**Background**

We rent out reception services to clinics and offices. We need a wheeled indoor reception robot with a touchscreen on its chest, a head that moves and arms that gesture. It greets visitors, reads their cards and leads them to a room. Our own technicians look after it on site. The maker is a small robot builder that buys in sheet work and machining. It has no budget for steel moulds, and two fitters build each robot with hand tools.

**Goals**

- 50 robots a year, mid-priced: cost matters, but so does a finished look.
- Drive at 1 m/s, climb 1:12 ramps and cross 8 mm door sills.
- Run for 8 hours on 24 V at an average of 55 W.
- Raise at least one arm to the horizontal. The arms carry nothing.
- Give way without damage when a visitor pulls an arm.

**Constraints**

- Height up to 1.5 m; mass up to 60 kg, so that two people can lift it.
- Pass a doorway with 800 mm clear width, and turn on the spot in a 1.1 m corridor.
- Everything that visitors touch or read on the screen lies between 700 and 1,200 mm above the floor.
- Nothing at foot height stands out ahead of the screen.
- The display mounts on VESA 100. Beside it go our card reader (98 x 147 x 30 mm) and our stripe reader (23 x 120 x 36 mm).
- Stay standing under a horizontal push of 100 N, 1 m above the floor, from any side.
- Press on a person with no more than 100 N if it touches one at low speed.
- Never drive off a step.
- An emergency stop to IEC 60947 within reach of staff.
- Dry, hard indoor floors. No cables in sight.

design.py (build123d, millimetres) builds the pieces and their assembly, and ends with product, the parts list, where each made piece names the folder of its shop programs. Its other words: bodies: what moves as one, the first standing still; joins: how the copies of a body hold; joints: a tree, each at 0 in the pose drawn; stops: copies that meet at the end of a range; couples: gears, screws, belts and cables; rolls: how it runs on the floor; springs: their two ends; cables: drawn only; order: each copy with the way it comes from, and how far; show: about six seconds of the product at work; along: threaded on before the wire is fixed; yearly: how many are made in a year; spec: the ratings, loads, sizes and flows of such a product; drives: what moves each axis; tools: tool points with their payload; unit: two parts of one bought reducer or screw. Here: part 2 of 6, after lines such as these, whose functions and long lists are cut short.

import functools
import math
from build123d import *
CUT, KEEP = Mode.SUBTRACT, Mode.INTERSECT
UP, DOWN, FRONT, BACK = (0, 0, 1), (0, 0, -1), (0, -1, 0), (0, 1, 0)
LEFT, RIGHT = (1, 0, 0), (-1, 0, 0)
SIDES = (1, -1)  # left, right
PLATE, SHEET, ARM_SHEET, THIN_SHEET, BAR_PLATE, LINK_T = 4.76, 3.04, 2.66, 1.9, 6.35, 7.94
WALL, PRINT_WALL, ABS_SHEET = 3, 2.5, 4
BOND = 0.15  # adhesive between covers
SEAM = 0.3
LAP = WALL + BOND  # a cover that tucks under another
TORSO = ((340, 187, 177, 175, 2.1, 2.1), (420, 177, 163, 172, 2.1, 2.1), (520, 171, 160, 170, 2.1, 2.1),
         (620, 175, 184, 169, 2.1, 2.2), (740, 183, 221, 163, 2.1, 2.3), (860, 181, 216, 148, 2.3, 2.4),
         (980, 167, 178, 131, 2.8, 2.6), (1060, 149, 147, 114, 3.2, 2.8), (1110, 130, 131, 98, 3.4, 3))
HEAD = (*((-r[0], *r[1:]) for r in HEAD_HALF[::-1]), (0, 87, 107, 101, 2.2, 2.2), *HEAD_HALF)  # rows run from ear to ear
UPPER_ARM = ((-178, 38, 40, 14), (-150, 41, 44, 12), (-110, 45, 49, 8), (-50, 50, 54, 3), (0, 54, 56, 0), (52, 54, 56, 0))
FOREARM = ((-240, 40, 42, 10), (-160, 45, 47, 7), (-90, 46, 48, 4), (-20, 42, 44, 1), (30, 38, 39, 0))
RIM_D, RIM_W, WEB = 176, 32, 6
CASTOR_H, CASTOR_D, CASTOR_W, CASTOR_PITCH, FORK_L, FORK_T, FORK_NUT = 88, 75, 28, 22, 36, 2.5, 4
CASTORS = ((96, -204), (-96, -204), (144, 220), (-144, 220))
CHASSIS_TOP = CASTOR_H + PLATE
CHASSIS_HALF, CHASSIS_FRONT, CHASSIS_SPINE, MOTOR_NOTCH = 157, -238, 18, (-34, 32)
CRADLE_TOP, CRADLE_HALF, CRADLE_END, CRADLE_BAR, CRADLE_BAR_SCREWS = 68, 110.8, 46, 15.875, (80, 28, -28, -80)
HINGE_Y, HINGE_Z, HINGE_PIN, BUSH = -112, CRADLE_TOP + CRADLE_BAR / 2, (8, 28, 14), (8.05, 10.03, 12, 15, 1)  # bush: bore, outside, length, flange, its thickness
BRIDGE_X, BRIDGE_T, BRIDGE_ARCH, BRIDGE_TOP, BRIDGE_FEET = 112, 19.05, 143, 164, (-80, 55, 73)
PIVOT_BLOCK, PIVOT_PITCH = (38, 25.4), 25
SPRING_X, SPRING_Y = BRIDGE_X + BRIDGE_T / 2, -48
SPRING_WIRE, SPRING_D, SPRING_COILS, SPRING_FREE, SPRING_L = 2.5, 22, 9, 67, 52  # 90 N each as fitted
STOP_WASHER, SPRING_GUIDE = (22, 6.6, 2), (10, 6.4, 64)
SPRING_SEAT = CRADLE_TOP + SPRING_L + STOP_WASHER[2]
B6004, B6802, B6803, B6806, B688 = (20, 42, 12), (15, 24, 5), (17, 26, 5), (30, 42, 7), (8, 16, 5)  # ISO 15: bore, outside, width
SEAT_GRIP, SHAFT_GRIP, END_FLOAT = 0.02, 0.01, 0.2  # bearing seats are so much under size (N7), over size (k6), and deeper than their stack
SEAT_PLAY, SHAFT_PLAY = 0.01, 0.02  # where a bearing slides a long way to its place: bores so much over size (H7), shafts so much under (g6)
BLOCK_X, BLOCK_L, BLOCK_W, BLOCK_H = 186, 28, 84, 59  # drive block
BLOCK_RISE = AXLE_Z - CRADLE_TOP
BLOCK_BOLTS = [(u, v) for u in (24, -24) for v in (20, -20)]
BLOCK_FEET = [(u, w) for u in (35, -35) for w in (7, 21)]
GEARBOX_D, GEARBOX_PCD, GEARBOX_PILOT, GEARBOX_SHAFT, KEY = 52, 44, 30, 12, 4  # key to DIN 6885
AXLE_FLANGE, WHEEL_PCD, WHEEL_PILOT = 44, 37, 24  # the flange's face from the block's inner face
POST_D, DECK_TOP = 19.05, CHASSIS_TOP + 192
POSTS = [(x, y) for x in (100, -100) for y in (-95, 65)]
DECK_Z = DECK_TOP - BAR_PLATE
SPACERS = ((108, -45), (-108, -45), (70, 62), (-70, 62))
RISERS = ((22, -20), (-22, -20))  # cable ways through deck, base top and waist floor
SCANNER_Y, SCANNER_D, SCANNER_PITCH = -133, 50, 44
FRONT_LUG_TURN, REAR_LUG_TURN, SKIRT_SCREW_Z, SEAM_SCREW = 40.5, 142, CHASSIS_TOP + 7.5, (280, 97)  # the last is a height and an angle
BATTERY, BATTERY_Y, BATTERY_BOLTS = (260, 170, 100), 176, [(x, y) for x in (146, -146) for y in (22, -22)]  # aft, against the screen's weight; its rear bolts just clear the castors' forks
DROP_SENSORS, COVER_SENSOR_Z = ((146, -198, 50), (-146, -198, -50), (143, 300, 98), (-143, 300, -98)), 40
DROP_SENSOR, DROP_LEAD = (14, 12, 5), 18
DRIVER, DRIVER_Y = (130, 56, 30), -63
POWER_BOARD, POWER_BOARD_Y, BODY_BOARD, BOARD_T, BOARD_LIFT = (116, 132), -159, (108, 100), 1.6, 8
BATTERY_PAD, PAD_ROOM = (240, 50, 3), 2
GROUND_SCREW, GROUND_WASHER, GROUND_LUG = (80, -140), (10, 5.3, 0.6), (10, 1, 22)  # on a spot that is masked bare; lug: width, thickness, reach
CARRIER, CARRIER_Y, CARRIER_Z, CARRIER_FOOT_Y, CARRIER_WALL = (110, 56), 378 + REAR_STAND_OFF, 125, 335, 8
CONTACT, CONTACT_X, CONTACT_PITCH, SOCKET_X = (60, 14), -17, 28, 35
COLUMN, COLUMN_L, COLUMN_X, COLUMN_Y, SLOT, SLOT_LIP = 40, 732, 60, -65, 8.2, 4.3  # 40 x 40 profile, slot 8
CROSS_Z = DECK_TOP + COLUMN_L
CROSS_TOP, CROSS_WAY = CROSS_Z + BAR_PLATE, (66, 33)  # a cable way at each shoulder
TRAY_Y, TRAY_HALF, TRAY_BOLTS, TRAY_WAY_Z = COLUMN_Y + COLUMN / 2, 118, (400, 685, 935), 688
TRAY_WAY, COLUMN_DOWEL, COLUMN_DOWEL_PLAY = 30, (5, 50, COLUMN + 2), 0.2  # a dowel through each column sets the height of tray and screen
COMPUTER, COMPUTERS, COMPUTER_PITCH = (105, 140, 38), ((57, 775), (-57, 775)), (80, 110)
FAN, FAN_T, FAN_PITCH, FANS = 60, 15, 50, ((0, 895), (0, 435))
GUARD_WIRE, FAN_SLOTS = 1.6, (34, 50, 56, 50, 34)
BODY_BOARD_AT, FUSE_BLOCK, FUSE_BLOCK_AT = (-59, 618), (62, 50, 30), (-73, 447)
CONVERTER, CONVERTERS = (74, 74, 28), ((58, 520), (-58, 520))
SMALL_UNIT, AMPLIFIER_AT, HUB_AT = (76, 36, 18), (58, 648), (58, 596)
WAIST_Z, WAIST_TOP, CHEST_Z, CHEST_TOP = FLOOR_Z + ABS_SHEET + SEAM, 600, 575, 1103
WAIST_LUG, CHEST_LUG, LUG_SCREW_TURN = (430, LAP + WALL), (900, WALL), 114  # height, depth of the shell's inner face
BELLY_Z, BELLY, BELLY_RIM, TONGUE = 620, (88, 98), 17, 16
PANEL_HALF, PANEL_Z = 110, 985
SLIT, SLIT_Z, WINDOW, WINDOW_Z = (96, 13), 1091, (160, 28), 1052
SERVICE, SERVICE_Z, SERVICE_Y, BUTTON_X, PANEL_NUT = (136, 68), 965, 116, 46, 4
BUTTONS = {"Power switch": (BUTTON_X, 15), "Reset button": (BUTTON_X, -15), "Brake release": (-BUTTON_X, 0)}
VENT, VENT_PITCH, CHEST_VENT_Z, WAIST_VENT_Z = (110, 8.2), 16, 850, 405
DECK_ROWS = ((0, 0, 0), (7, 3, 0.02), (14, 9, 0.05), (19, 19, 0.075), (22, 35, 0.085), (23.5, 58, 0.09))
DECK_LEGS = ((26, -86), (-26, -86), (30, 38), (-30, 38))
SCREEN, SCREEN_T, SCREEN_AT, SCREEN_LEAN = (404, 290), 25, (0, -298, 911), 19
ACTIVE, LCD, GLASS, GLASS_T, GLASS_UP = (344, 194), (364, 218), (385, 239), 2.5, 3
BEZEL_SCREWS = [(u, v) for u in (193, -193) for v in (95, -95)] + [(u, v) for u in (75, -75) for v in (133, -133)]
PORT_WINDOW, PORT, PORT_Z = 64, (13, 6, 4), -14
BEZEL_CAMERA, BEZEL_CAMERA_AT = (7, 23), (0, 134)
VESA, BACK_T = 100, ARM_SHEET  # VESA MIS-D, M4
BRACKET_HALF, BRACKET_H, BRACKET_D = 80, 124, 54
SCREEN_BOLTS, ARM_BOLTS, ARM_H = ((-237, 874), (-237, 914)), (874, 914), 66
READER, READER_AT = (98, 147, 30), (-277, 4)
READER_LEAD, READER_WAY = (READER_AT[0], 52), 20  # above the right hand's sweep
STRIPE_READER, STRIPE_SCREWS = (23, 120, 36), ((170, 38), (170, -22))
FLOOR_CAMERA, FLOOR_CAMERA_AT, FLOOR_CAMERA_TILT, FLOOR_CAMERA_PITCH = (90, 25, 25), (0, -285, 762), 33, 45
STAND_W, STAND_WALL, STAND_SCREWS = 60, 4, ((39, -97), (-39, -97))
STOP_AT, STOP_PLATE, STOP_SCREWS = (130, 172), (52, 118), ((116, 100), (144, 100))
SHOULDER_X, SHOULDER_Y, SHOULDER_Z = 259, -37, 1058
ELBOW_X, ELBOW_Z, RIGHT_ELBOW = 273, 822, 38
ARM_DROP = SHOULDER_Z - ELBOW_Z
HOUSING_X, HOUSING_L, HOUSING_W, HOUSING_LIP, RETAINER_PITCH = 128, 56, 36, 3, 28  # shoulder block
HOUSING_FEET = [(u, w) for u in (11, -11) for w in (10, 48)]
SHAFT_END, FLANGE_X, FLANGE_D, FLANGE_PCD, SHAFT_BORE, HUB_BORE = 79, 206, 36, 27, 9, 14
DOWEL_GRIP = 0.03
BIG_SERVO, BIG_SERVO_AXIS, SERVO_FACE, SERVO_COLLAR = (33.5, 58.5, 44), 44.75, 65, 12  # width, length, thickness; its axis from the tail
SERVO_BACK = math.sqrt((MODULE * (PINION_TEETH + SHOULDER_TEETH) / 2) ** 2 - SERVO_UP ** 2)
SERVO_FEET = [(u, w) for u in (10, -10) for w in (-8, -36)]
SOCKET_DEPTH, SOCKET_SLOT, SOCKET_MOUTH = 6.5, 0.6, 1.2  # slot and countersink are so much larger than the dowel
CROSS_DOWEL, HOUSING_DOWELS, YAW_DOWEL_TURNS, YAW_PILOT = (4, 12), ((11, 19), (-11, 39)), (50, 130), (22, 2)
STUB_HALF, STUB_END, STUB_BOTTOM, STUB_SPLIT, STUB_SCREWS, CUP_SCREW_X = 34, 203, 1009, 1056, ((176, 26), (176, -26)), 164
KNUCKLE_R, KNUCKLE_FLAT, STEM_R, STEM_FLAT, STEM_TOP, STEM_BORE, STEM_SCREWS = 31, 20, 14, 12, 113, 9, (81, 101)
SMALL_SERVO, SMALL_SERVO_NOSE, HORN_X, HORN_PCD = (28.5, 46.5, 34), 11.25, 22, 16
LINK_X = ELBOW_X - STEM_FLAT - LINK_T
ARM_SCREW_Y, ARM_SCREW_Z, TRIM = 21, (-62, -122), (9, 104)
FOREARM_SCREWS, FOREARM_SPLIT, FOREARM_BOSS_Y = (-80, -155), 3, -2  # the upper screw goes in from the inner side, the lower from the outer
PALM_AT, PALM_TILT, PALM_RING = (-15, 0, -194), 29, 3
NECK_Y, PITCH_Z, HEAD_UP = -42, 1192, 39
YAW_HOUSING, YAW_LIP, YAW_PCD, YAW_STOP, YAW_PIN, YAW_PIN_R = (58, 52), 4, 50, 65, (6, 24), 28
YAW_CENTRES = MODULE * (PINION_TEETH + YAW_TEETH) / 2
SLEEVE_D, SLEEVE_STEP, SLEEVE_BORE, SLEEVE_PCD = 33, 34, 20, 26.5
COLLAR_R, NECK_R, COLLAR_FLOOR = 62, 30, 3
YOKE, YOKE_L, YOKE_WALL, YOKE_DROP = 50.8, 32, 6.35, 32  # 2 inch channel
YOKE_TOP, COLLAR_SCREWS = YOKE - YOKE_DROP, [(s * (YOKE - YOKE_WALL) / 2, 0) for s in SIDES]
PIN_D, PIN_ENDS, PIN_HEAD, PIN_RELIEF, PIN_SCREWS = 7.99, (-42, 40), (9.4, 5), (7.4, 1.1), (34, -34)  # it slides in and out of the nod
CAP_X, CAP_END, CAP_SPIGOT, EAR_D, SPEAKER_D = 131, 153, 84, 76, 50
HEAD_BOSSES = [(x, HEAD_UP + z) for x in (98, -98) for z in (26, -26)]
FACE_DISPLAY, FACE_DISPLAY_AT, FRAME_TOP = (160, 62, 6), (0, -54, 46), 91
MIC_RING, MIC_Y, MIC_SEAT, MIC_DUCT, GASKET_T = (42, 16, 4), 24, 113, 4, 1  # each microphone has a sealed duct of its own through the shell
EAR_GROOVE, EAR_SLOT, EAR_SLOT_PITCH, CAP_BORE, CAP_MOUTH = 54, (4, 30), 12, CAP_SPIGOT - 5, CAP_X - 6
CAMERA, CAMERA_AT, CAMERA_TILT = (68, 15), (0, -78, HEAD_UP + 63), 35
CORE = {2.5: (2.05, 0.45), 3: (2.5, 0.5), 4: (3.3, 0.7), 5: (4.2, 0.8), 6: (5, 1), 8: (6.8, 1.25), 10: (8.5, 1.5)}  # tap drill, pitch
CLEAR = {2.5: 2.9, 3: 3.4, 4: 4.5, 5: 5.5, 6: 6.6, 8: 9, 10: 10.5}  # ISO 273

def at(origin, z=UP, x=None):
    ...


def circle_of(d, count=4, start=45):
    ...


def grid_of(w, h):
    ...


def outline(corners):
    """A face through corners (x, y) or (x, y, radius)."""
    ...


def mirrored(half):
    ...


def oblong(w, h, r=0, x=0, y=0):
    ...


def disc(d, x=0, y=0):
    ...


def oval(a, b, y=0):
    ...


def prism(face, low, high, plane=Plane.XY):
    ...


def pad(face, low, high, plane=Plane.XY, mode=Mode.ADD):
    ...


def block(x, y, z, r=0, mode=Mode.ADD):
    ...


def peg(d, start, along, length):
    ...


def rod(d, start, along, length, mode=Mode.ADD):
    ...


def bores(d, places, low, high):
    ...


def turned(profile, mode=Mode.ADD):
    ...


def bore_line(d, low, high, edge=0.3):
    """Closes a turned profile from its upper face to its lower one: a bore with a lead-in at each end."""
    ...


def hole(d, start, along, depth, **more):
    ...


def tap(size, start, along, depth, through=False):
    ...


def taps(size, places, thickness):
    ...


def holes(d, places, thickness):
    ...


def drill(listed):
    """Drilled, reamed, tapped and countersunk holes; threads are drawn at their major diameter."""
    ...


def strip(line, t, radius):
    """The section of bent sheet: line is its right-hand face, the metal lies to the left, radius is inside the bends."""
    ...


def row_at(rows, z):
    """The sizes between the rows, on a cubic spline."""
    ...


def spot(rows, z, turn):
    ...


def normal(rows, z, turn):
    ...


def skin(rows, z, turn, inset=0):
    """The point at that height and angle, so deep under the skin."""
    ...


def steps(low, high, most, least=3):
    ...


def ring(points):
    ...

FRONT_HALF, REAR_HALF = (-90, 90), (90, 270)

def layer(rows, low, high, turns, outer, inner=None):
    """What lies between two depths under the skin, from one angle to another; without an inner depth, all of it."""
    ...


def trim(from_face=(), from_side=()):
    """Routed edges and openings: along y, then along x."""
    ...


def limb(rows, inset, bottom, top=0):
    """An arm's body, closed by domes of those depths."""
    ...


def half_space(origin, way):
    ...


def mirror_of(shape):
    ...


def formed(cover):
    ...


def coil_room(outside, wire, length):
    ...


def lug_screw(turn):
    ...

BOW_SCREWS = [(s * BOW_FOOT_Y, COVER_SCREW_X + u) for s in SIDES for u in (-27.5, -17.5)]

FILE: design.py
# ================================================================ torso covers
def belly(grow):
    return oval(BELLY[0] + grow, BELLY[1] + grow, BELLY_Z)


def vents(z):
    return [oblong(*VENT, VENT[1] / 2 - 0.05, 0, z + k * VENT_PITCH) for k in range(4)]


def below_chest():
    """The chest's lower edge, with its tongue round the belly ring."""
    with BuildSketch() as sketch:
        add(oblong(270, 100, 0, 0, CHEST_Z - 50))
        add(belly(TONGUE), mode=CUT)
        fillet([v for v in sketch.vertices() if abs(v.Y - CHEST_Z) < 0.01 and abs(v.X) < 130], 14)
    return sketch.face()


def panel_face(grow):
    return oblong(2 * (PANEL_HALF + grow), 160, 14, 0, PANEL_Z - grow + 80)


def panel_side(grow):
    return outline([(-200, 1040), (-134 + grow, 1040), (-108 + grow, 1094 - grow, 40), (-74 + grow, 1107 - grow), (-74 + grow, 1125), (-200, 1125)])


def shell_screw(level, side):
    z, turn = level[0] + 10, side * LUG_SCREW_TURN
    way = normal(TORSO, z, turn)
    return spot(TORSO, z, turn) - way * (level[1] - WALL), way


def shell_holes(level):
    return [hole(4, p, -way, 6) for p, way in (shell_screw(level, s) for s in SIDES)]


CHEST_FRONT, CHEST_BACK = (TORSO, BELLY_Z - BELLY[1] - TONGUE - 6, CHEST_TOP, FRONT_HALF, 0), (TORSO, CHEST_Z, CHEST_TOP, REAR_HALF, 0)
WAIST_FRONT, WAIST_BACK = ((TORSO, WAIST_Z, WAIST_TOP, half, LAP) for half in (FRONT_HALF, REAR_HALF))
ARM_Z = sum(ARM_BOLTS) / 2
CHEST_FRONT_CUTS = dict(
    from_face=[below_chest(), belly(7 - BELLY_RIM), panel_face(0), disc(24, 0, ARM_Z), *(oblong(10, ARM_H + 12, 5, s * (BRACKET_HALF + 1), ARM_Z) for s in SIDES)],
    from_side=[oblong(140, 100, 0, -58, CHEST_Z - 50), oblong(100, 130, 13, SHOULDER_Y - STUB_HALF + 49, STUB_BOTTOM + 64), panel_side(0)])
CHEST_BACK_CUTS = dict(from_face=[oblong(SERVICE[0] + 1, SERVICE[1] + 1, 12.5, 0, SERVICE_Z), *vents(CHEST_VENT_Z)])
WAIST_FRONT_CUTS = dict(from_face=[belly(-2)])
WAIST_BACK_CUTS = dict(from_face=vents(WAIST_VENT_Z))


def make_chest_front():
    with BuildPart() as part:
        add(formed(CHEST_FRONT))
        trim(**CHEST_FRONT_CUTS)
    return part.part


def make_chest_back():
    with BuildPart() as part:
        add(formed(CHEST_BACK))
        trim(**CHEST_BACK_CUTS)  # service panel and vents
        drill(shell_holes(CHEST_LUG))
    return part.part


def make_waist_front():
    with BuildPart() as part:
        add(formed(WAIST_FRONT))
        trim(**WAIST_FRONT_CUTS)
    return part.part


def make_waist_back():
    with BuildPart() as part:
        add(formed(WAIST_BACK))
        trim(**WAIST_BACK_CUTS)  # vents
        drill(shell_holes(WAIST_LUG))
    return part.part


def ear_screw(level):
    """Where the board tray's ear is screwed to a seam lug: x, z."""
    return round(skin(TORSO, level[0], 76, level[1]).X) - 22, level[0] - 11


def seam_lug(level):
    """Bonded into the front shell: a pad for the tray's ear, and a tail that takes the rear shell's screw."""
    z, inset = level
    x, low = ear_screw(level)
    head, way = shell_screw(level, 1)
    with BuildPart() as part:
        block((x - 9, x + 40), (TRAY_Y - 18, TRAY_Y), (z - 20, z + 12))
        add(layer(TORSO, z - 25, z + 25, FRONT_HALF, inset + 2), mode=KEEP)
        add(layer(TORSO, z, z + 20, (60, LUG_SCREW_TURN + 5), inset + BOND, inset + 10))
        rod(3.3, (x, TRAY_Y, low), FRONT, 15, CUT)
        rod(2.8, head, -way, 16, CUT)
    return part.part


@functools.cache
def make_waist_lug_left():
    return seam_lug(WAIST_LUG)


def make_waist_lug_right():
    return mirror_of(make_waist_lug_left())


@functools.cache
def make_chest_lug_left():
    return seam_lug(CHEST_LUG)


def make_chest_lug_right():
    return mirror_of(make_chest_lug_left())


def belly_layer(outer, inner):
    return layer(TORSO, BELLY_Z - BELLY[1] - 8, BELLY_Z + BELLY[1] + 8, (-45, 45), outer, inner)


def make_belly_ring():
    with BuildPart() as part:
        add(belly_layer(-2.2, 9))
        pad(belly(0), 0, 300, Plane.XZ, KEEP)
        add(layer(TORSO, 500, 740, (-50, 50), -BOND, 12) - prism(belly(6.5 - BELLY_RIM), 0, 300, Plane.XZ), mode=CUT)  # leaves a flange and a spigot
        trim([belly(-BELLY_RIM)])
    return part.part


def make_belly_disc():
    with BuildPart() as part:
        add(belly_layer(-0.5, 2.5))
        pad(belly(-BELLY_RIM - 0.2), 0, 300, Plane.XZ, KEEP)
    return part.part


def make_belly_light():
    with BuildPart() as part:
        add(belly_layer(9 + BOND, 11.5))
        pad(belly(6 - BELLY_RIM), 0, 300, Plane.XZ, KEEP)
        trim([belly(-BELLY_RIM)])
    return part.part


def slit(grow):
    return oval(SLIT[0] / 2 + grow, SLIT[1] / 2 + grow, SLIT_Z)


def window(grow):
    return oblong(WINDOW[0] + 2 * grow, WINDOW[1] + 2 * grow, 10 + grow, 0, WINDOW_Z)


def make_chest_panel():
    with BuildPart() as part:
        add(layer(TORSO, PANEL_Z - 12, CHEST_TOP, (-70, 70), 0, WALL + 3))
        seen = prism(panel_face(-0.6), 0, 300, Plane.XZ) + prism(panel_side(-0.6), -200, 200, Plane.YZ)
        add(seen + prism(oblong(2 * PANEL_HALF + 16, 70, 14, 0, PANEL_Z + 27), 0, 300, Plane.XZ), mode=KEEP)
        add(layer(TORSO, PANEL_Z - 20, CHEST_TOP + 4, (-75, 75), -2, WALL + BOND) - seen, mode=CUT)  # leaves a lap behind the chest
        trim([slit(0.2), window(0.2)])
    return part.part


def make_chest_light():
    with BuildPart() as part:
        add(layer(TORSO, SLIT_Z - 10, SLIT_Z + 10, (-35, 35), -0.6, 5.5))
        pad(slit(0), 0, 300, Plane.XZ, KEEP)
    return part.part


def make_chest_lamp():
    with BuildPart() as part:
        add(layer(TORSO, SLIT_Z - 10, SLIT_Z + 10, (-10, 10), WALL + 3 + BOND, 9))
    return part.part


def make_sensor_window():
    with BuildPart() as part:
        add(layer(TORSO, WINDOW_Z - 18, WINDOW_Z + 18, (-50, 50), 0.6, 2.6))
        pad(window(0), 0, 300, Plane.XZ, KEEP)
    return part.part


def make_service_panel():
    around = lambda grow: oblong(SERVICE[0] + 2 * grow, SERVICE[1] + 2 * grow, 12 + grow, 0, SERVICE_Z)
    with BuildPart() as part:
        add(layer(TORSO, SERVICE_Z - 50, SERVICE_Z + 50, (130, 230), WALL + BOND, WALL + 3))
        pad(around(9), -300, 0, Plane.XZ, KEEP)
        add(prism(around(0), -300, WALL - SERVICE_Y, Plane.XZ) & layer(TORSO, SERVICE_Z - 45, SERVICE_Z + 45, REAR_HALF, 0))
        pad(around(-PRINT_WALL), -300, -SERVICE_Y, Plane.XZ, CUT)
        trim([disc(22.5, 0, SERVICE_Z), *(disc(19.4, x, SERVICE_Z + z) for x, z in BUTTONS.values())])  # IEC 60947-5-1, 22 mm
    return part.part


def deck_body(wall):
    half, front, back, full_front, full_back = row_at(TORSO, CHEST_TOP)
    sections = []
    for rise, inset, climb in DECK_ROWS:
        rows = tuple((z, half - inset - wall, front - inset - wall, back - inset - wall, full_front, full_back) for z in (0, 1))
        points = [spot(rows, 0, turn) for turn in range(185, 545, 10)]
        sections.append(ring([Vector(p.X, p.Y, CHEST_TOP + SEAM + rise - wall * (0.4 + rise / 45) + climb * (p.Y + 20)) for p in points]))
    return Solid.make_loft(sections)


def make_shoulder_deck():
    with BuildPart() as part:
        add(deck_body(0))
        add(deck_body(WALL), mode=CUT)
        for x, y in DECK_LEGS:
            add(peg(11, (x, y, CROSS_TOP), UP, 130) - half_space((x, y, CHEST_TOP + 22.2 + DECK_ROWS[-1][2] * (y + 20)), (0, -DECK_ROWS[-1][2], 1)))
        bores(5.1, DECK_LEGS, CROSS_TOP, CROSS_TOP + 10)  # for bonded inserts: resin doesn't melt
        bores(2 * NECK_R + 4, [(0, NECK_Y)], CHEST_TOP, CHEST_TOP + 40)
    return part.part


# ================================================================ shoulder covers, about the shoulder's axis
def stub(root, wall):
    """The cover of the shoulder block: a rounded box whose top falls toward the arm."""
    low, end = STUB_BOTTOM - SHOULDER_Z + wall, STUB_END - wall
    sections = [Plane.YZ.offset(x) * oblong(2 * (STUB_HALF - wall), top - wall - low, 12 - wall, 0, (top - wall + low) / 2) for x, top in ((root - wall, 44), (end, 30))]
    return Solid.make_loft([s.outer_wire() for s in sections], ruled=True)


def make_shoulder_hood():
    split = STUB_SPLIT - SHOULDER_Z
    with BuildPart() as part:
        add(stub(124, 0))
        add(stub(124, PRINT_WALL), mode=CUT)
        for x, y in STUB_SCREWS:
            block((x - 5, x + 5), (y - 6.5, y + 6.5), (split, split + 16), 2)
        add(half_space((0, 0, split), DOWN), mode=CUT)
        rod(FLANGE_D + 2, (190, 0, 0), LEFT, 20, CUT)
        bores(2.8, STUB_SCREWS, split, split + 13)
    return part.part


def make_shoulder_cup():
    split, low = STUB_SPLIT - SHOULDER_Z, STUB_BOTTOM - SHOULDER_Z
    with BuildPart() as part:
        add(stub(140, 0))
        add(stub(140, PRINT_WALL), mode=CUT)
        for x, y in STUB_SCREWS:
            block((x - 5.5, x + 5.5), (y - 5.5, y + 6.5) if y > 0 else (y - 6.5, y + 5.5), (low + 6, split), 2)
        block((CUP_SCREW_X - 7, CUP_SCREW_X + 7), (-17, 17), (low + 1, CROSS_Z - SHOULDER_Z), 3)
        add(half_space((0, 0, split), UP), mode=CUT)
        rod(FLANGE_D + 2, (190, 0, 0), LEFT, 20, CUT)
        bores(7.4, STUB_SCREWS, low, split - 4)
        bores(3.8, STUB_SCREWS, low, split)
        bores(CLEAR[4], [(CUP_SCREW_X, 0)], low, split)
        bores(8.4, [(CUP_SCREW_X, 0)], low, low + 3)
    return part.part


# ================================================================ arm shells: printed PA12
UPPER_DOMES = (34, 52)
FOREARM_DOME = 75
LINK_IN = LINK_X - SHOULDER_X  # the link's inner face, from the middle of the ball
ARM_SPLIT = Vector(ARM_DROP - 60, 0, ELBOW_X - SHOULDER_X).normalized()
TRIM_FACE = oblong(*TRIM, TRIM[0] / 2, ARM_SCREW_Y, sum(ARM_SCREW_Z) / 2 - 8)
PALM = Plane(PALM_AT, x_dir=BACK, z_dir=(-math.cos(math.radians(PALM_TILT)), 0, -math.sin(math.radians(PALM_TILT))))


def upper_arm_half(way):
    add(limb(UPPER_ARM, 0, *UPPER_DOMES))
    add(half_space(ARM_SPLIT * (way * 0.1), ARM_SPLIT * -way), mode=CUT)
    add(limb(UPPER_ARM, PRINT_WALL, *UPPER_DOMES), mode=CUT)
    bores(2 * STEM_R + 1.5, [(ELBOW_X - SHOULDER_X, 0)], -190, -160)


def make_upper_arm_inner():
    places = [(LINK_IN, s * ARM_SCREW_Y, z) for s in SIDES for z in ARM_SCREW_Z]
    with BuildPart() as part:
        upper_arm_half(-1)
        rod(FLANGE_D + 2, (-70, 0, 0), LEFT, 40, CUT)
        for p in places:
            add(peg(10, p, RIGHT, 60) & limb(UPPER_ARM, 1, *UPPER_DOMES))
            rod(2.8, p, RIGHT, 13, CUT)
    return part.part


@functools.cache
def make_upper_arm_outer_left():
    places = [Vector(LINK_IN + LINK_T, ARM_SCREW_Y, z) for z in ARM_SCREW_Z]
    with BuildPart() as part:
        upper_arm_half(1)
        for p in places:
            add(peg(12, p, LEFT, 70) & limb(UPPER_ARM, 1, *UPPER_DOMES))
        add(prism(oblong(TRIM[0] + 5, TRIM[1] + 5, 7, *tuple(TRIM_FACE.center())[:2]), 20, 70, Plane.YZ) & limb(UPPER_ARM, 1, *UPPER_DOMES) - limb(UPPER_ARM, 4, *UPPER_DOMES))
        add(prism(TRIM_FACE, 20, 70, Plane.YZ) - limb(UPPER_ARM, 1.6, *UPPER_DOMES), mode=CUT)  # bed of the dark strip
        for p in places:
            rod(3.8, p, LEFT, 5, CUT)
            rod(7.4, p + Vector(4, 0, 0), LEFT, 70, CUT)
    return part.part


def make_upper_arm_outer_right():
    return mirror_of(make_upper_arm_outer_left())


@functools.cache
def make_arm_trim_left():
    with BuildPart() as part:
        pad(oblong(TRIM[0] - 0.5, TRIM[1] - 0.5, TRIM[0] / 2 - 0.25, *tuple(TRIM_FACE.center())[:2]), 20, 70, Plane.YZ)
        add(limb(UPPER_ARM, 0, *UPPER_DOMES), mode=KEEP)
        add(limb(UPPER_ARM, 1.4, *UPPER_DOMES), mode=CUT)
    return part.part


def make_arm_trim_right():
    return mirror_of(make_arm_trim_left())


def forearm_half(way):
    add(limb(FOREARM, 0, FOREARM_DOME))
    add(half_space((FOREARM_SPLIT + way * 0.1, 0, 0), (-way, 0, 0)), mode=CUT)
    add(limb(FOREARM, PRINT_WALL, FOREARM_DOME), mode=CUT)
    add(half_space((0, 0, 14), (0, -0.25, 1)), mode=CUT)
    pad(outline(mirrored([(24, -42, 18), (27, 40)])), 10, 70, Plane.XZ, CUT)  # the scoop that folds over the knuckle
    for z, head_side in zip(FOREARM_SCREWS, (-1, 1)):
        start, out = Vector(0, FOREARM_BOSS_Y, z), Vector(way, 0, 0)
        add(peg(14, start + out * (HORN_X + THIN_SHEET), out, 40) & limb(FOREARM, 1, FOREARM_DOME))
        rod(10, start, out, HORN_X + THIN_SHEET + 1)
        if way == head_side:
            rod(3.8, start, out, 6, CUT)
            rod(7.2, start + out * 5, out, 60, CUT)
        else:
            rod(2.8, start, out, 16, CUT)
    add(half_space(PALM.origin, PALM.z_dir), mode=CUT)


@functools.cache
def make_forearm_outer_left():
    with BuildPart() as part:
        forearm_half(1)
    return part.part


@functools.cache
def make_forearm_inner_left():
    with BuildPart() as part:
        forearm_half(-1)
    return part.part


def make_forearm_outer_right():
    return mirror_of(make_forearm_outer_left())


def make_forearm_inner_right():
    return mirror_of(make_forearm_inner_left())


@functools.cache
def palm_outline():
    """The forearm's slanted end, about its middle; and that middle."""
    face = PALM.to_local_coords((PALM * oblong(300, 300) & limb(FOREARM, 0, FOREARM_DOME)).faces()[0])
    middle, wire = face.center(), face.outer_wire()
    return [Vector(p.X, p.Y) - Vector(middle.X, middle.Y) for p in (wire.position_at(k / 32) for k in range(32))], Vector(0, middle.Y)


def palm_loft(sections):
    points, middle = palm_outline()
    return Solid.make_loft([ring([middle + p * share + Vector(0, 0, z) for p in points]) for share, z in sections])


def make_palm_ring():
    with BuildPart() as part:
        add(palm_loft(((1, 0), (0.98, PALM_RING))))
        add(palm_loft(((0.5, -1), (0.5, PALM_RING + 1))), mode=CUT)
    return part.part


def make_palm_cap():
    with BuildPart() as part:
        add(palm_loft(((0.87, 0), (0.8, 2.5), (0.62, 5), (0.35, 6.5))))
        add(palm_loft(((0.68, -1), (0.45, 3))), mode=CUT)
    return part.part


# ================================================================ head, about the nodding axis
ACROSS = Pos(0, 0, HEAD_UP) * Rot(0, 90, 0)  # lays the head's rows from ear to ear
CAMERA_PLANE = Plane(CAMERA_AT, x_dir=LEFT, z_dir=(0, -math.cos(math.radians(CAMERA_TILT)), math.sin(math.radians(CAMERA_TILT))))
MIC_HOLES = circle_of(30, 6, 0)


def camera_outline(grow):
    return oblong(CAMERA[0] + 2 * grow, CAMERA[1] + 2 * grow, CAMERA[1] / 2 + grow - 1)


def head_half(half, way):
    add(ACROSS * layer(HEAD, -CAP_X, CAP_X, half, 0, PRINT_WALL))
    for s in SIDES:  # end walls, which hold the caps
        add(ACROSS * layer(HEAD, *sorted((s * CAP_X, s * (CAP_X - WALL))), half, 1.2))
    rod(CAP_SPIGOT + 0.4, (-CAP_END, 0, HEAD_UP), LEFT, 2 * CAP_END, CUT)
    add(Solid.make_sphere(COLLAR_R + 2, Plane(origin=(0, 0, 0), x_dir=UP, z_dir=LEFT)), mode=CUT)
    for x, z in HEAD_BOSSES:
        add(peg(12, (x, way * 2, z), (0, way, 0), 110) & ACROSS * layer(HEAD, -CAP_X + 10, CAP_X - 10, half, 1))


def make_visor():
    with BuildPart() as part:
        head_half(FRONT_HALF, -1)
        pad(camera_outline(3.7), -12, 15, CAMERA_PLANE, CUT)
        for x, z in HEAD_BOSSES:
            rod(4.1, (x, -2, z), FRONT, 8, CUT)  # for bonded inserts
    return part.part


def make_head_shell():
    with BuildPart() as part:
        head_half(REAR_HALF, 1)
        for x, z in HEAD_BOSSES:
            rod(3.8, (x, 2, z), BACK, 5, CUT)
            rod(8, (x, 6, z), BACK, 110, CUT)
        add(prism(disc(MIC_RING[0] + 2, 0, MIC_Y) - disc(MIC_RING[1], 0, MIC_Y), MIC_SEAT, MIC_SEAT + 20) & ACROSS * layer(HEAD, -CAP_X + 10, CAP_X - 10, REAR_HALF, 1))
        bores(MIC_DUCT, [(x, MIC_Y + y) for x, y in MIC_HOLES], MIC_SEAT, MIC_SEAT + 20)
    return part.part


def make_microphone_gasket():
    with BuildPart() as part:
        pad(disc(MIC_RING[0]) - disc(MIC_RING[1]), 0, GASKET_T)
        bores(MIC_DUCT + 1, MIC_HOLES, 0, GASKET_T)
    return part.part


def make_head_cap():
    around = lambda z, inset: ring([skin(HEAD, z, turn, inset) for turn in range(5, 360, 15)])
    with BuildPart() as part:
        add(Solid.make_loft([around(z, 0) for z in steps(CAP_X + 0.2, CAP_END, 6)]))
        add(Solid.make_loft([around(z, PRINT_WALL) for z in steps(CAP_X + 2.7, CAP_END - PRINT_WALL, 6)]), mode=CUT)
        rod(CAP_SPIGOT, (0, 0, CAP_MOUTH), UP, 7)
        bores(CAP_BORE, [(0, 0)], CAP_MOUTH, CAP_X + 3)
        turned([(0, CAP_END - 1), (EAR_D / 2, CAP_END - 1), (EAR_D / 2, CAP_END + 1), (EAR_D / 2 - 2, CAP_END + 2.5), (0, CAP_END + 2.5)])
        pad(disc(EAR_GROOVE + 1.5) - disc(EAR_GROOVE - 1.5), CAP_END + 1.5, CAP_END + 3, mode=CUT)
        for s in SIDES:  # the speaker's mouth
            pad(oblong(*EAR_SLOT, 1.9, s * EAR_SLOT_PITCH / 2), CAP_END - 4, CAP_END + 3, mode=CUT)
    return part.part


def make_speaker_lid():
    with BuildPart() as part:  # shuts the speaker's back off from the head; its lead is sealed in
        pad(disc(CAP_BORE - 2 * BOND), 0, ABS_SHEET)
        bores(8, [(0, 0)], 0, ABS_SHEET)
    return part.part


def make_camera_bezel():
    with BuildPart() as part:
        pad(camera_outline(3.5), -20, 15, CAMERA_PLANE)
        add(ACROSS * layer(HEAD, -60, 60, FRONT_HALF, -1), mode=KEEP)
        pad(camera_outline(0.2), -21, 16, CAMERA_PLANE, CUT)
    return part.part


def make_neck_collar():
    r, inner, neck = COLLAR_R, COLLAR_R - PRINT_WALL, NECK_R - PRINT_WALL
    across = lambda radius, other: math.sqrt(radius ** 2 - other ** 2)
    top, floor, foot = -10, -YOKE_DROP - COLLAR_FLOOR, CHEST_TOP + 9 - PITCH_Z
    with BuildPart() as part:
        turned([(neck, foot), (NECK_R, foot), (NECK_R, -across(r, NECK_R)), (across(r, top), top, -r), (across(inner, top), top),
                (across(inner, YOKE_DROP), -YOKE_DROP, inner), *bore_line(SLEEVE_D + 1, floor, -YOKE_DROP, 0.5), (across(inner, floor), floor), (neck, -across(inner, neck), inner)])
        bores(CLEAR[3], COLLAR_SCREWS, floor, -YOKE_DROP)  # it hangs under the yoke, round the sleeve, and carries nothing
    return part.part


def make_head_frame():
    cheek = YOKE / 2 + 1.3  # just clear of the bearings' flanges
    with BuildPart() as part:
        block((-82, 82), (FACE_DISPLAY_AT[1], FACE_DISPLAY_AT[1] + WALL), (14, 78))  # behind the face display
        block((-31, 31), (FACE_DISPLAY_AT[1] - 7.5, FACE_DISPLAY_AT[1] + WALL), (11, 14.5))  # meets the collar if a hand pushes the head down
        block((-31, 31), (-20, 52), (FRAME_TOP - WALL, FRAME_TOP), 3)  # ties the cheeks
        for s in SIDES:
            pad(outline([(-52, 14), (-10, 14), (-10, 0), (10, 0), (10, 60), (50, 88), (50, 90), (-20, 90), (-52, 78)]), *sorted((s * 28, s * 31)), Plane.YZ)
            block((s * 30, s * 106), (-2, 2), (5.5, 74))
            block((s * 28, s * 40), (-10, 10), (0, 16))
            rod(20, (s * 28, 0, 0), (s, 0, 0), 12)
            rod(10.4, (s * cheek, 0, 0), (s, 0, 0), 3)
            rod(20, (s * 62, -3, HEAD_UP), BACK, 6, CUT)  # cable way
        rod(8.2, (-45, 0, 0), LEFT, 90, CUT)
        for x in PIN_SCREWS:
            rod(CLEAR[3], (x, 0, 0), BACK, 12, CUT)
            rod(6.4, (x, 8, 0), BACK, 4, CUT)
        for x, z in HEAD_BOSSES:
            rod(3.8, (x, -3, z), BACK, 6, CUT)
        rod(14, (0, -55, 46), BACK, 5, CUT)
    return part.part


# ================================================================ screen: z points out of its face
BEZEL_WINDOW = oblong(LCD[0] + 4, LCD[1] + 4, 6.5, 0, GLASS_UP)
BEZEL_REBATE = oblong(GLASS[0] + 1, GLASS[1] + 1, 6.5, 0, GLASS_UP)
BEZEL_HOLES = [*(hole(2.8, (u, v, -SCREEN_T), UP, 14) for u, v in BEZEL_SCREWS), hole(BEZEL_CAMERA[0] + 0.2, (*BEZEL_CAMERA_AT, 0), DOWN, SCREEN_T + 4)]
BEZEL_CORNER, BEZEL_EDGE = 14, 3
READER_SCREWS = [(READER_AT[0] + u, READER_AT[1] + v) for u, v in grid_of(40, 90)]
BACK_NUTS = [*grid_of(VESA, VESA), *STRIPE_SCREWS, *STAND_SCREWS, *STOP_SCREWS]


def make_screen_bezel():
    with BuildPart() as part:
        pad(oblong(*SCREEN, BEZEL_CORNER), -SCREEN_T, 0)
        fillet(part.edges().group_by(Axis.Z)[-1], BEZEL_EDGE)
        pad(BEZEL_REBATE, -GLASS_T, 0, mode=CUT)
        pad(BEZEL_WINDOW, -SCREEN_T, 0, mode=CUT)
        drill(BEZEL_HOLES)
    return part.part


def make_screen_back():
    w, h = SCREEN[0] / 2 - 1, SCREEN[1] / 2 - 1
    with BuildPart() as part:
        pad(outline([(w, -h, 13), (w, h, 13), (-w, h, 13), (-w, 70, 4), (READER_AT[0] - 32, 70, 8), (READER_AT[0] - 32, -62, 8), (-w, -62, 4), (-w, -h, 13)]), 0, BACK_T)
        bores(4, BEZEL_SCREWS, 0, BACK_T)
        bores(5.4, BACK_NUTS, 0, BACK_T)  # for clinch nuts
        bores(CLEAR[4], READER_SCREWS, 0, BACK_T)
        bores(PORT_WINDOW, [(0, 0)], 0, BACK_T)
        bores(READER_WAY, [READER_LEAD], 0, BACK_T)
        bores(12, [BEZEL_CAMERA_AT], 0, BACK_T)
    return part.part


SCREEN_PLACE = at(SCREEN_AT, (0, -math.cos(math.radians(SCREEN_LEAN)), math.sin(math.radians(SCREEN_LEAN))), LEFT)
BRACKET_PLACE = SCREEN_PLACE * Pos(0, 0, -SCREEN_T - BACK_T)
BRACKET_LINE = [(-BRACKET_HALF, -BRACKET_D), (-BRACKET_HALF, 0), (BRACKET_HALF, 0), (BRACKET_HALF, -BRACKET_D)][::-1]
BRACKET_NUTS = [tuple(Plane(BRACKET_PLACE).to_local_coords(Vector(0, y, z)))[1:] for y, z in SCREEN_BOLTS]


def make_screen_bracket():
    with BuildPart() as part:
        pad(strip(BRACKET_LINE, ARM_SHEET, 3), -BRACKET_H / 2, BRACKET_H / 2, Plane.XZ)
        bores(CLEAR[4], grid_of(VESA, VESA), -ARM_SHEET, 0)
        bores(PORT_WINDOW, [(0, 0)], -ARM_SHEET, 0)
        trim(from_side=[disc(6.4, *place) for place in BRACKET_NUTS])  # for clinch nuts
    return part.part


def make_stop_plate():
    (u, v), (w, h) = STOP_AT, STOP_PLATE
    with BuildPart() as part:  # screwed to the screen's back
        pad(oblong(w, h, 10, u, v + (w - h) / 2), -ARM_SHEET, 0)
        bores(22.5, [STOP_AT], -ARM_SHEET, 0)
        bores(CLEAR[4], STOP_SCREWS, -ARM_SHEET, 0)
    return part.part


FLOOR_CAMERA_PLANE = Plane(FLOOR_CAMERA_AT, x_dir=LEFT, z_dir=Vector(FRONT).rotate(Axis.X, FLOOR_CAMERA_TILT))
FLOOR_CAMERA_SCREWS = [(s * FLOOR_CAMERA_PITCH / 2, 0) for s in SIDES]

def make_camera_stand():
    seat_plane = Plane(BRACKET_PLACE.inverse() * FLOOR_CAMERA_PLANE.offset(-FLOOR_CAMERA[2]).location)
    on_seat = lambda v, w: tuple(seat_plane.from_local_coords((0, v, w)))[1:]
    inner, outer = on_seat(FLOOR_CAMERA[1] / 2 + 2, 0), on_seat(FLOOR_CAMERA[1] / 2 + 3.5, -STAND_WALL)
    reach, up = STAND_SCREWS[0]
    with BuildPart() as part:  # a foot on the screen's back, and an arm that reaches over the camera to its rear
        block((-reach - 8, reach + 8), (inner[0] - 4, up + 8), (-STAND_WALL, 0), 4)
        pad(outline([(inner[0], 0), inner, on_seat(-8, 0), on_seat(-8, -STAND_WALL), (*outer, 4), (outer[0], 0)]), -STAND_W / 2, STAND_W / 2, Plane.YZ)
        bores(CLEAR[4], STAND_SCREWS, -STAND_WALL, 0)
        for u, v in FLOOR_CAMERA_SCREWS:
            pad(disc(CLEAR[3], u, v), -STAND_WALL, 0, seat_plane, CUT)
    return part.part


ARM_FOOT_Y = COLUMN_Y - COLUMN / 2
ARM_REACH, DOWEL_EYE = ARM_FOOT_Y - SCREEN_BOLTS[0][0], COLUMN_DOWEL[0] + COLUMN_DOWEL_PLAY
SCREEN_ARM_LINE = [(BRACKET_HALF + ARM_SHEET, -ARM_REACH - 11), (BRACKET_HALF + ARM_SHEET, 0), (COLUMN_X - 18, 0)]


def make_screen_arm():
    with BuildPart() as part:
        pad(strip(SCREEN_ARM_LINE, ARM_SHEET, 3), -ARM_H / 2, ARM_H / 2)
        rod(DOWEL_EYE, (COLUMN_X, 0, 0), FRONT, ARM_SHEET, CUT)
        for z in ARM_BOLTS:
            rod(CLEAR[5], (COLUMN_X, 0, z - ARM_Z), FRONT, ARM_SHEET, CUT)
            rod(CLEAR[5], (BRACKET_HALF, -ARM_REACH, z - ARM_Z), LEFT, ARM_SHEET, CUT)
    return part.part


# ================================================================ base frame and drives
def lug_places(turn):
    x, y = lug_screw(turn)
    return [(x, y), (-x, y)]


def unit_ears(size, x=0, y=0):
    return [(x + s * (size[0] / 2 + 5), y) for s in SIDES]


def board_holes(size, x=0, y=0):
    return [(x + u, y + v) for u, v in grid_of(size[0] - 10, size[1] - 10)]


BOW_FEET = [(s * z, x) for s in SIDES for x, z in BOW_SCREWS]
BRIDGE_SCREWS = [(s * SPRING_X, y) for s in SIDES for y in BRIDGE_FEET]
PIVOT_SCREWS = [(s * SPRING_X, HINGE_Y + u * PIVOT_PITCH / 2) for s in SIDES for u in SIDES]
BLOCK_SCREWS = [(s * (BLOCK_X + w), u) for s in SIDES for u, w in BLOCK_FEET]
SKIRT_SCREWS = lug_places(FRONT_LUG_TURN) + lug_places(REAR_LUG_TURN)
CARRIER_SCREWS = [(s * 35, CARRIER_FOOT_Y) for s in SIDES]
DROP_FRAMES = [Pos(x, y, CASTOR_H) * Rot(0, 0, turn) for x, y, turn in DROP_SENSORS]
DROP_WAYS, DROP_SCREWS = ([tuple((frame * Pos(*p)).position)[:2] for frame in DROP_FRAMES for p in places] for places in ([(0, DROP_LEAD)], unit_ears(DROP_SENSOR)))
TRAY_SCREWS = [(x, BATTERY_Y + y) for x, y in BATTERY_BOLTS]
FORK_SCREWS = [(0, s * CASTOR_PITCH / 2) for s in SIDES]
CASTOR_SCREWS = [(x + u, y + v) for x, y in CASTORS for u, v in FORK_SCREWS]
CHASSIS_HOLES = (taps(5, TRAY_SCREWS + [GROUND_SCREW], PLATE) + taps(3, DROP_SCREWS + unit_ears(DRIVER, 0, DRIVER_Y) + board_holes(POWER_BOARD, 0, POWER_BOARD_Y), PLATE)
                 + holes(CLEAR[4], BOW_FEET + SKIRT_SCREWS + CARRIER_SCREWS, PLATE) + [{**h, "countersink": 11.5} for h in holes(CLEAR[5], CASTOR_SCREWS, PLATE)])


def make_chassis():
    (front, back), way = MOTOR_NOTCH, SPRING_D / 2 + 3
    notch = [(CHASSIS_HALF, SPRING_Y - way, 5), (SPRING_X - way, SPRING_Y - way, 10), (SPRING_X - way, front, 5), (CHASSIS_SPINE, front, 3), (CHASSIS_SPINE, back, 3), (CHASSIS_HALF, back, 5)]
    with BuildPart() as part:  # a drive motor and a spring stand through the notch in each side
        pad(outline(mirrored([(112, CHASSIS_FRONT, 30), (CHASSIS_HALF + 3, -200, 20), (CHASSIS_HALF + 3, -175), (CHASSIS_HALF, -150), *notch, (CHASSIS_HALF, 310, 30), (100, 350, 30)])), 0, PLATE)
        bores(CLEAR[6], POSTS + BRIDGE_SCREWS, 0, PLATE)
        bores(CLEAR[5], PIVOT_SCREWS, 0, PLATE)
        bores(12, DROP_WAYS, 0, PLATE)  # the drop sensors' leads
        drill(CHASSIS_HOLES)
    return part.part


BRIDGE_HOLES = ([tap(6, (y, CHASSIS_TOP, BRIDGE_T / 2), BACK, 14) for y in BRIDGE_FEET] + [tap(5, (y, CHASSIS_TOP, BRIDGE_T / 2), BACK, 13) for _, y in PIVOT_SCREWS[:2]]
                + [tap(6, (SPRING_Y, SPRING_SEAT, BRIDGE_T / 2), BACK, 15)])


def make_bridge():
    start, end, heel = HINGE_Y - PIVOT_BLOCK[0] / 2, BRIDGE_FEET[-1] + 9, BRIDGE_FEET[0] + 10
    with BuildPart() as part:  # closes the chassis over its notch, and seats a spring; drawn in y and z
        pad(outline([(start, CHASSIS_TOP), (heel, CHASSIS_TOP), (heel, SPRING_SEAT, 5), (MOTOR_NOTCH[0], SPRING_SEAT), (MOTOR_NOTCH[0], BRIDGE_ARCH, 18), (CRADLE_END - 8, BRIDGE_ARCH, 30),
                     (CRADLE_END - 8, CHASSIS_TOP), (end, CHASSIS_TOP), (end, CHASSIS_TOP + 24, 8), (CRADLE_END - 8, BRIDGE_TOP, 25), (SPRING_Y, BRIDGE_TOP, 30), (start, CHASSIS_TOP + 20, 8)]), 0, BRIDGE_T)
        drill(BRIDGE_HOLES)
    return part.part


def dowel_hole(size, start, along):
    d, _, depth = size
    return hole(d - 0.2, start, along, depth + 1, ream=d - DOWEL_GRIP)


def dowel_slot(places, d):
    """Points at the round socket, so that the pitch of the dowels needn't agree with theirs."""
    (x0, y0), (x, y) = places
    return Pos(x, y) * Rot(0, 0, math.degrees(math.atan2(y - y0, x - x0))) * oblong(d + SOCKET_SLOT, d + SHAFT_PLAY, d / 2 - 0.1)


def dowel_sockets(plane, places, d, depth):
    """A round socket and a slot, both countersunk, under a face that looks along the plane's z."""
    pad(disc(d + SHAFT_PLAY, *places[0]), -depth, 0, plane, CUT)
    pad(disc(d - 0.2, *places[0]), -depth - 1, 0, plane, CUT)
    pad(dowel_slot(places, d), -depth, 0, plane, CUT)
    mouth = (d + SOCKET_MOUTH) / 2
    add([Solid.make_cone(mouth, 0, mouth, Plane(plane.from_local_coords(p), z_dir=-plane.z_dir)) for p in places], mode=CUT)


PIVOT_HOLES = [hole(9.8, (0, 0, HINGE_Z - CASTOR_H), LEFT, BRIDGE_T + 5, ream=10, countersink=10.6),
               *(hole(CLEAR[5], (BRIDGE_T / 2, u * PIVOT_PITCH / 2, 0), DOWN, PIVOT_BLOCK[1] + 3) for u in SIDES)]


def make_pivot_block():
    with BuildPart() as part:
        block((0, BRIDGE_T), (-PIVOT_BLOCK[0] / 2, PIVOT_BLOCK[0] / 2), (-PIVOT_BLOCK[1], 0))
        drill(PIVOT_HOLES)
    return part.part


CRADLE_BAR_HOLES = ([dowel_hole(HINGE_PIN, (s * CRADLE_HALF, 0, 0), (-s, 0, 0)) for s in SIDES]
                    + [tap(5, (x, 0, -CRADLE_BAR / 2), UP, CRADLE_BAR, True) for x in CRADLE_BAR_SCREWS])


def make_cradle_bar():
    with BuildPart() as part:
        pad(oblong(CRADLE_BAR, CRADLE_BAR), -CRADLE_HALF, CRADLE_HALF, Plane.YZ)
        drill(CRADLE_BAR_HOLES)
    return part.part


SPRINGS = [(s * SPRING_X, SPRING_Y) for s in SIDES]
CRADLE_SCREWS = [(x, HINGE_Y) for x in CRADLE_BAR_SCREWS]


def make_cradle():
    neck, tongue = CRADLE_HALF - 1, BLOCK_X + BLOCK_L + 2
    with BuildPart() as part:
        pad(outline(mirrored([(neck, HINGE_Y - 9, 3), (neck, SPRING_Y - 36, 8), (CHASSIS_HALF, -CRADLE_END, 20), (tongue, -CRADLE_END, 5), (tongue, CRADLE_END, 5)])), 0, PLATE)
        block((-55, 55), (HINGE_Y + 20, -30), (0, PLATE), 15, CUT)
        bores(CLEAR[6], BLOCK_SCREWS, 0, PLATE)
        bores(CLEAR[5], CRADLE_SCREWS, 0, PLATE)
        bores(SPRING_GUIDE[0] + 5, SPRINGS, 0, PLATE)
    return part.part


def make_cradle_spring():
    return coil_room(SPRING_D, SPRING_WIRE, SPRING_L)


DRIVE_BLOCK_OUTLINE = oblong(BLOCK_W, BLOCK_H, 2, 0, BLOCK_H / 2 - BLOCK_RISE)
DRIVE_BLOCK_LIP, DRIVE_SEAT = 36, 2 * B6004[2] + END_FLOAT
DRIVE_BLOCK_HOLES = [tap(6, (u, -BLOCK_RISE, w), BACK, 13) for u, w in BLOCK_FEET]


def seat(d, depth, lip, length):
    """A bearing's bore from z = 0 with a lead-in, and the lip that stops it."""
    r = d / 2
    turned([(0, 0), (r + 0.5, 0), (r, 0.5), (r, depth), (lip / 2, depth), (lip / 2, length), (0, length)], CUT)


def make_drive_block():
    with BuildPart() as part:
        pad(DRIVE_BLOCK_OUTLINE, 0, BLOCK_L)
        seat(B6004[1] - SEAT_GRIP, DRIVE_SEAT, DRIVE_BLOCK_LIP, BLOCK_L)
        bores(CLEAR[5], BLOCK_BOLTS, 0, BLOCK_L)
        drill(DRIVE_BLOCK_HOLES)
    return part.part


MOTOR_PLATE_HOLES = taps(5, BLOCK_BOLTS, PLATE) + [{**h, "countersink": 9.2} for h in holes(CLEAR[4], circle_of(GEARBOX_PCD), PLATE)]


def make_motor_plate():
    with BuildPart() as part:
        pad(oblong(64, 53.5, 4), 0, PLATE)
        bores(GEARBOX_PILOT + 0.3, [(0, 0)], 0, PLATE)
        drill(MOTOR_PLATE_HOLES)
    return part.part


CIRCLIP_T, AXLE_GROOVE = 1.2, 19  # DIN 471, 20 mm
AXLE_R = (B6004[0] + SHAFT_GRIP) / 2
AXLE_PROFILE = [(9.5, -3), (AXLE_R, -2.5), (AXLE_R, -CIRCLIP_T - 0.1), (AXLE_GROOVE / 2, -CIRCLIP_T - 0.1), (AXLE_GROOVE / 2, 0), (AXLE_R, 0), (AXLE_R, 2 * B6004[2]), (12.5, 2 * B6004[2]), (12.5, AXLE_FLANGE - 8),
                (24.5, AXLE_FLANGE - 8), (25, AXLE_FLANGE - 7.5), (25, AXLE_FLANGE), (WHEEL_PILOT / 2 - 0.03, AXLE_FLANGE), (WHEEL_PILOT / 2 - 0.03, AXLE_FLANGE + 4.5),
                (WHEEL_PILOT / 2 - 0.53, AXLE_FLANGE + 5), *bore_line(GEARBOX_SHAFT, -3, AXLE_FLANGE + 5)]
AXLE_KEYWAY = GEARBOX_SHAFT / 2 + 1.8
KEY_TOP, KEY_SCREW_Z = GEARBOX_SHAFT / 2 + 1.5, BLOCK_L + 4
AXLE_HOLES = [{**tap(5, (x, y, AXLE_FLANGE), DOWN, 8, True), "depth": 12} for x, y in circle_of(WHEEL_PCD)] + [{**tap(4, (12.5, 0, KEY_SCREW_Z), RIGHT, 7, True), "depth": 11}]


def make_axle():
    with BuildPart() as part:
        turned(AXLE_PROFILE)
        block((0, AXLE_KEYWAY), (-KEY / 2, KEY / 2), (-3, AXLE_FLANGE + 5), mode=CUT)
        drill(AXLE_HOLES)
    return part.part


WHEEL_PROFILE = [(RIM_D / 2 - 7, 0), (RIM_D / 2 - 5, -2, 2), (RIM_D / 2 - 5, WEB - RIM_W), (RIM_D / 2 - 1, WEB - RIM_W), (RIM_D / 2, WEB - RIM_W + 1),
                 (RIM_D / 2, WEB - 1), (RIM_D / 2 - 1, WEB), *bore_line(WHEEL_PILOT, 0, WEB)]
WHEEL_HOLES = holes(CLEAR[5], circle_of(WHEEL_PCD), WEB)


def make_wheel():
    with BuildPart() as part:
        turned(WHEEL_PROFILE)
        drill(WHEEL_HOLES)
    return part.part


POST_L = DECK_Z - CHASSIS_TOP
POST_HOLES = [tap(6, (0, 0, 0), UP, 15), tap(6, (0, 0, POST_L), DOWN, 15)]


def make_deck_post():
    with BuildPart() as part:
        rod(POST_D, (0, 0, 0), UP, POST_L)
        drill(POST_HOLES)
    return part.part


SCANNER_SCREWS = [(x, SCANNER_Y + y) for x, y in grid_of(SCANNER_PITCH, SCANNER_PITCH)]
COLUMNS = [(s * COLUMN_X, COLUMN_Y) for s in SIDES]
DECK_HOLES = taps(5, SPACERS, BAR_PLATE) + holes(CLEAR[3], SCANNER_SCREWS, BAR_PLATE)


def make_deck():
    with BuildPart() as part:
        pad(outline(mirrored([(32, SCANNER_Y - 31, 6), (32, -110, 8), (121, -110, 12), (121, 80, 12)])), 0, BAR_PLATE)
        bores(CLEAR[6], POSTS, 0, BAR_PLATE)
        bores(CLEAR[8], COLUMNS, 0, BAR_PLATE)
        bores(22, RISERS, 0, BAR_PLATE)
        drill(DECK_HOLES)
    return part.part


BATTERY_TRAY_LINE = mirrored([(-BATTERY[1] / 2 - 2 - THIN_SHEET, 22), (-BATTERY[1] / 2 - 2 - THIN_SHEET, 0)])
STRAP_W, STRAP_END = 60, 156
STRAP_LINE = mirrored([(-STRAP_END, 0), (-BATTERY[0] / 2 - 2, 0), (-BATTERY[0] / 2 - 2, BATTERY[2] + PAD_ROOM)])


def make_battery_tray():
    with BuildPart() as part:
        pad(strip(BATTERY_TRAY_LINE, THIN_SHEET, 2), -BATTERY[0] / 2, BATTERY[0] / 2, Plane.YZ)
        pad(oblong(2 * STRAP_END, STRAP_W), 0, THIN_SHEET)
        bores(CLEAR[5], BATTERY_BOLTS, 0, THIN_SHEET)
    return part.part


def make_battery_strap():
    with BuildPart() as part:
        pad(strip(STRAP_LINE, THIN_SHEET, 2), -STRAP_W / 2, STRAP_W / 2, Plane.XZ)
        bores(CLEAR[5], BATTERY_BOLTS, 0, THIN_SHEET)
    return part.part


CONTACT_SCREWS = [(s * 23, 0) for s in SIDES]
CONTACTS = [(CONTACT_X, CARRIER_Z + s * CONTACT_PITCH / 2) for s in SIDES]


def make_charge_carrier():
    with BuildPart() as part:
        pad(oblong(*CARRIER, 8, 0, CARRIER_Z), -CARRIER_Y, -CARRIER_FOOT_Y + 8, Plane.XZ)
        pad(oblong(CARRIER[0] - 6, CARRIER[1] - 6, 5, 0, CARRIER_Z), -CARRIER_Y + CARRIER_WALL, -CARRIER_FOOT_Y + 8, Plane.XZ, CUT)
        for x, y in CARRIER_SCREWS:
            block((x - 7, x + 7), (y - 7, y + 7), (CHASSIS_TOP, CHASSIS_TOP + 13), 2)
        bores(3.3, CARRIER_SCREWS, CHASSIS_TOP, CHASSIS_TOP + 13)
        trim([disc(16.3, SOCKET_X, CARRIER_Z), *(disc(6, x, z) for x, z in CONTACTS), *(disc(2.3, x + u, z) for x, z in CONTACTS for u, _ in CONTACT_SCREWS)])
    return part.part


def make_charge_contact():
    with BuildPart() as part:
        pad(oblong(*CONTACT, 4), 0, THIN_SHEET)
        bores(3.3, CONTACT_SCREWS, 0, THIN_SHEET)
    return part.part


# ================================================================ column and crossbar
SLOT_SIDE = [(COLUMN / 2 - 1.5, -COLUMN / 2), (COLUMN / 2, -COLUMN / 2 + 1.5), (COLUMN / 2, -SLOT / 2), (COLUMN / 2 - SLOT_LIP, -SLOT / 2), (COLUMN / 2 - SLOT_LIP, -10), (12.5, -10), (7.5, -5),
             (7.5, 5), (12.5, 10), (COLUMN / 2 - SLOT_LIP, 10), (COLUMN / 2 - SLOT_LIP, SLOT / 2), (COLUMN / 2, SLOT / 2)]
COLUMN_OUTLINE = [(x * c - y * s, x * s + y * c) for c, s in ((1, 0), (0, 1), (-1, 0), (0, -1)) for x, y in SLOT_SIDE]
COLUMN_VOIDS = [(CORE[8][0], 0, 0), *((5, x, y) for x, y in grid_of(30, 30))]
COLUMN_HOLES = [tap(8, (0, 0, 0), UP, 23), tap(8, (0, 0, COLUMN_L), DOWN, 23), dowel_hole(COLUMN_DOWEL, (0, COLUMN / 2, ARM_Z - DECK_TOP), FRONT)]


def make_column():
    with BuildPart() as part:
        pad(outline(COLUMN_OUTLINE), 0, COLUMN_L)
        for d, x, y in COLUMN_VOIDS:
            bores(d, [(x, y)], 0, COLUMN_L)
        drill(COLUMN_HOLES)
    return part.part


TRAY_PLACE = at((0, TRAY_Y, 0), BACK, RIGHT)
COLUMN_SCREWS = [(s * COLUMN_X, z) for z in TRAY_BOLTS for s in SIDES]
COMPUTER_SCREWS = [(x + u, z + v) for x, z in COMPUTERS for u, v in grid_of(*COMPUTER_PITCH)]
FAN_SCREWS = [(x + u, z + v) for x, z in FANS for u, v in grid_of(FAN_PITCH, FAN_PITCH)]
UNIT_SCREWS = [p for place in CONVERTERS for p in unit_ears(CONVERTER, *place)] + unit_ears(SMALL_UNIT, *AMPLIFIER_AT) + unit_ears(SMALL_UNIT, *HUB_AT) + unit_ears(FUSE_BLOCK, *FUSE_BLOCK_AT)
EAR_SCREWS = [(s * x, z) for x, z in map(ear_screw, (WAIST_LUG, CHEST_LUG)) for s in SIDES]
BOARD_TRAY_HOLES = taps(3, UNIT_SCREWS + board_holes(BODY_BOARD, *BODY_BOARD_AT), SHEET)


def make_board_tray():
    ears = [c for x, z in EAR_SCREWS[::2] for c in ((TRAY_HALF, z - 16, 3), (x + 8, z - 9, 4), (x + 8, z + 9, 4), (TRAY_HALF, z + 9, 3))]
    with BuildPart() as part:
        pad(outline(mirrored([(TRAY_HALF, TRAY_BOLTS[0] - 14, 8), *ears, (TRAY_HALF, TRAY_BOLTS[-1] + 14, 8)])), 0, SHEET)
        bores(CLEAR[5], COLUMN_SCREWS, 0, SHEET)
        bores(CLEAR[4], COMPUTER_SCREWS + EAR_SCREWS, 0, SHEET)
        bores(DOWEL_EYE, [(COLUMN_X, ARM_Z)], 0, SHEET)
        pad(oblong(DOWEL_EYE + 2, DOWEL_EYE, 2.5, -COLUMN_X, ARM_Z), 0, SHEET, mode=CUT)
        bores(5.4, FAN_SCREWS, 0, SHEET)  # for clinch nuts
        for x, z in FANS:
            for k, length in enumerate(FAN_SLOTS, -2):
                pad(oblong(length, 8.5, 4, x, z + 11 * k), 0, SHEET, mode=CUT)
        bores(TRAY_WAY, [(0, TRAY_WAY_Z)], 0, SHEET)  # cable way to the front
        drill(BOARD_TRAY_HOLES)
    return part.part


SERVO_Y = SHOULDER_Y + SERVO_BACK
YAW_MOTOR_Y = NECK_Y + YAW_CENTRES
HOUSING_SCREWS = [(s * (HOUSING_X + w), SHOULDER_Y + u) for s in SIDES for u, w in HOUSING_FEET]
SERVO_SCREWS = [(s * (SERVO_FACE + w), SERVO_Y + u) for s in SIDES for u, w in SERVO_FEET]
YAW_FEET, YAW_DOWELS = ([circle_of(YAW_PCD, 1, turn)[0] for turn in turns] for turns in ((90, 10, 170), YAW_DOWEL_TURNS))
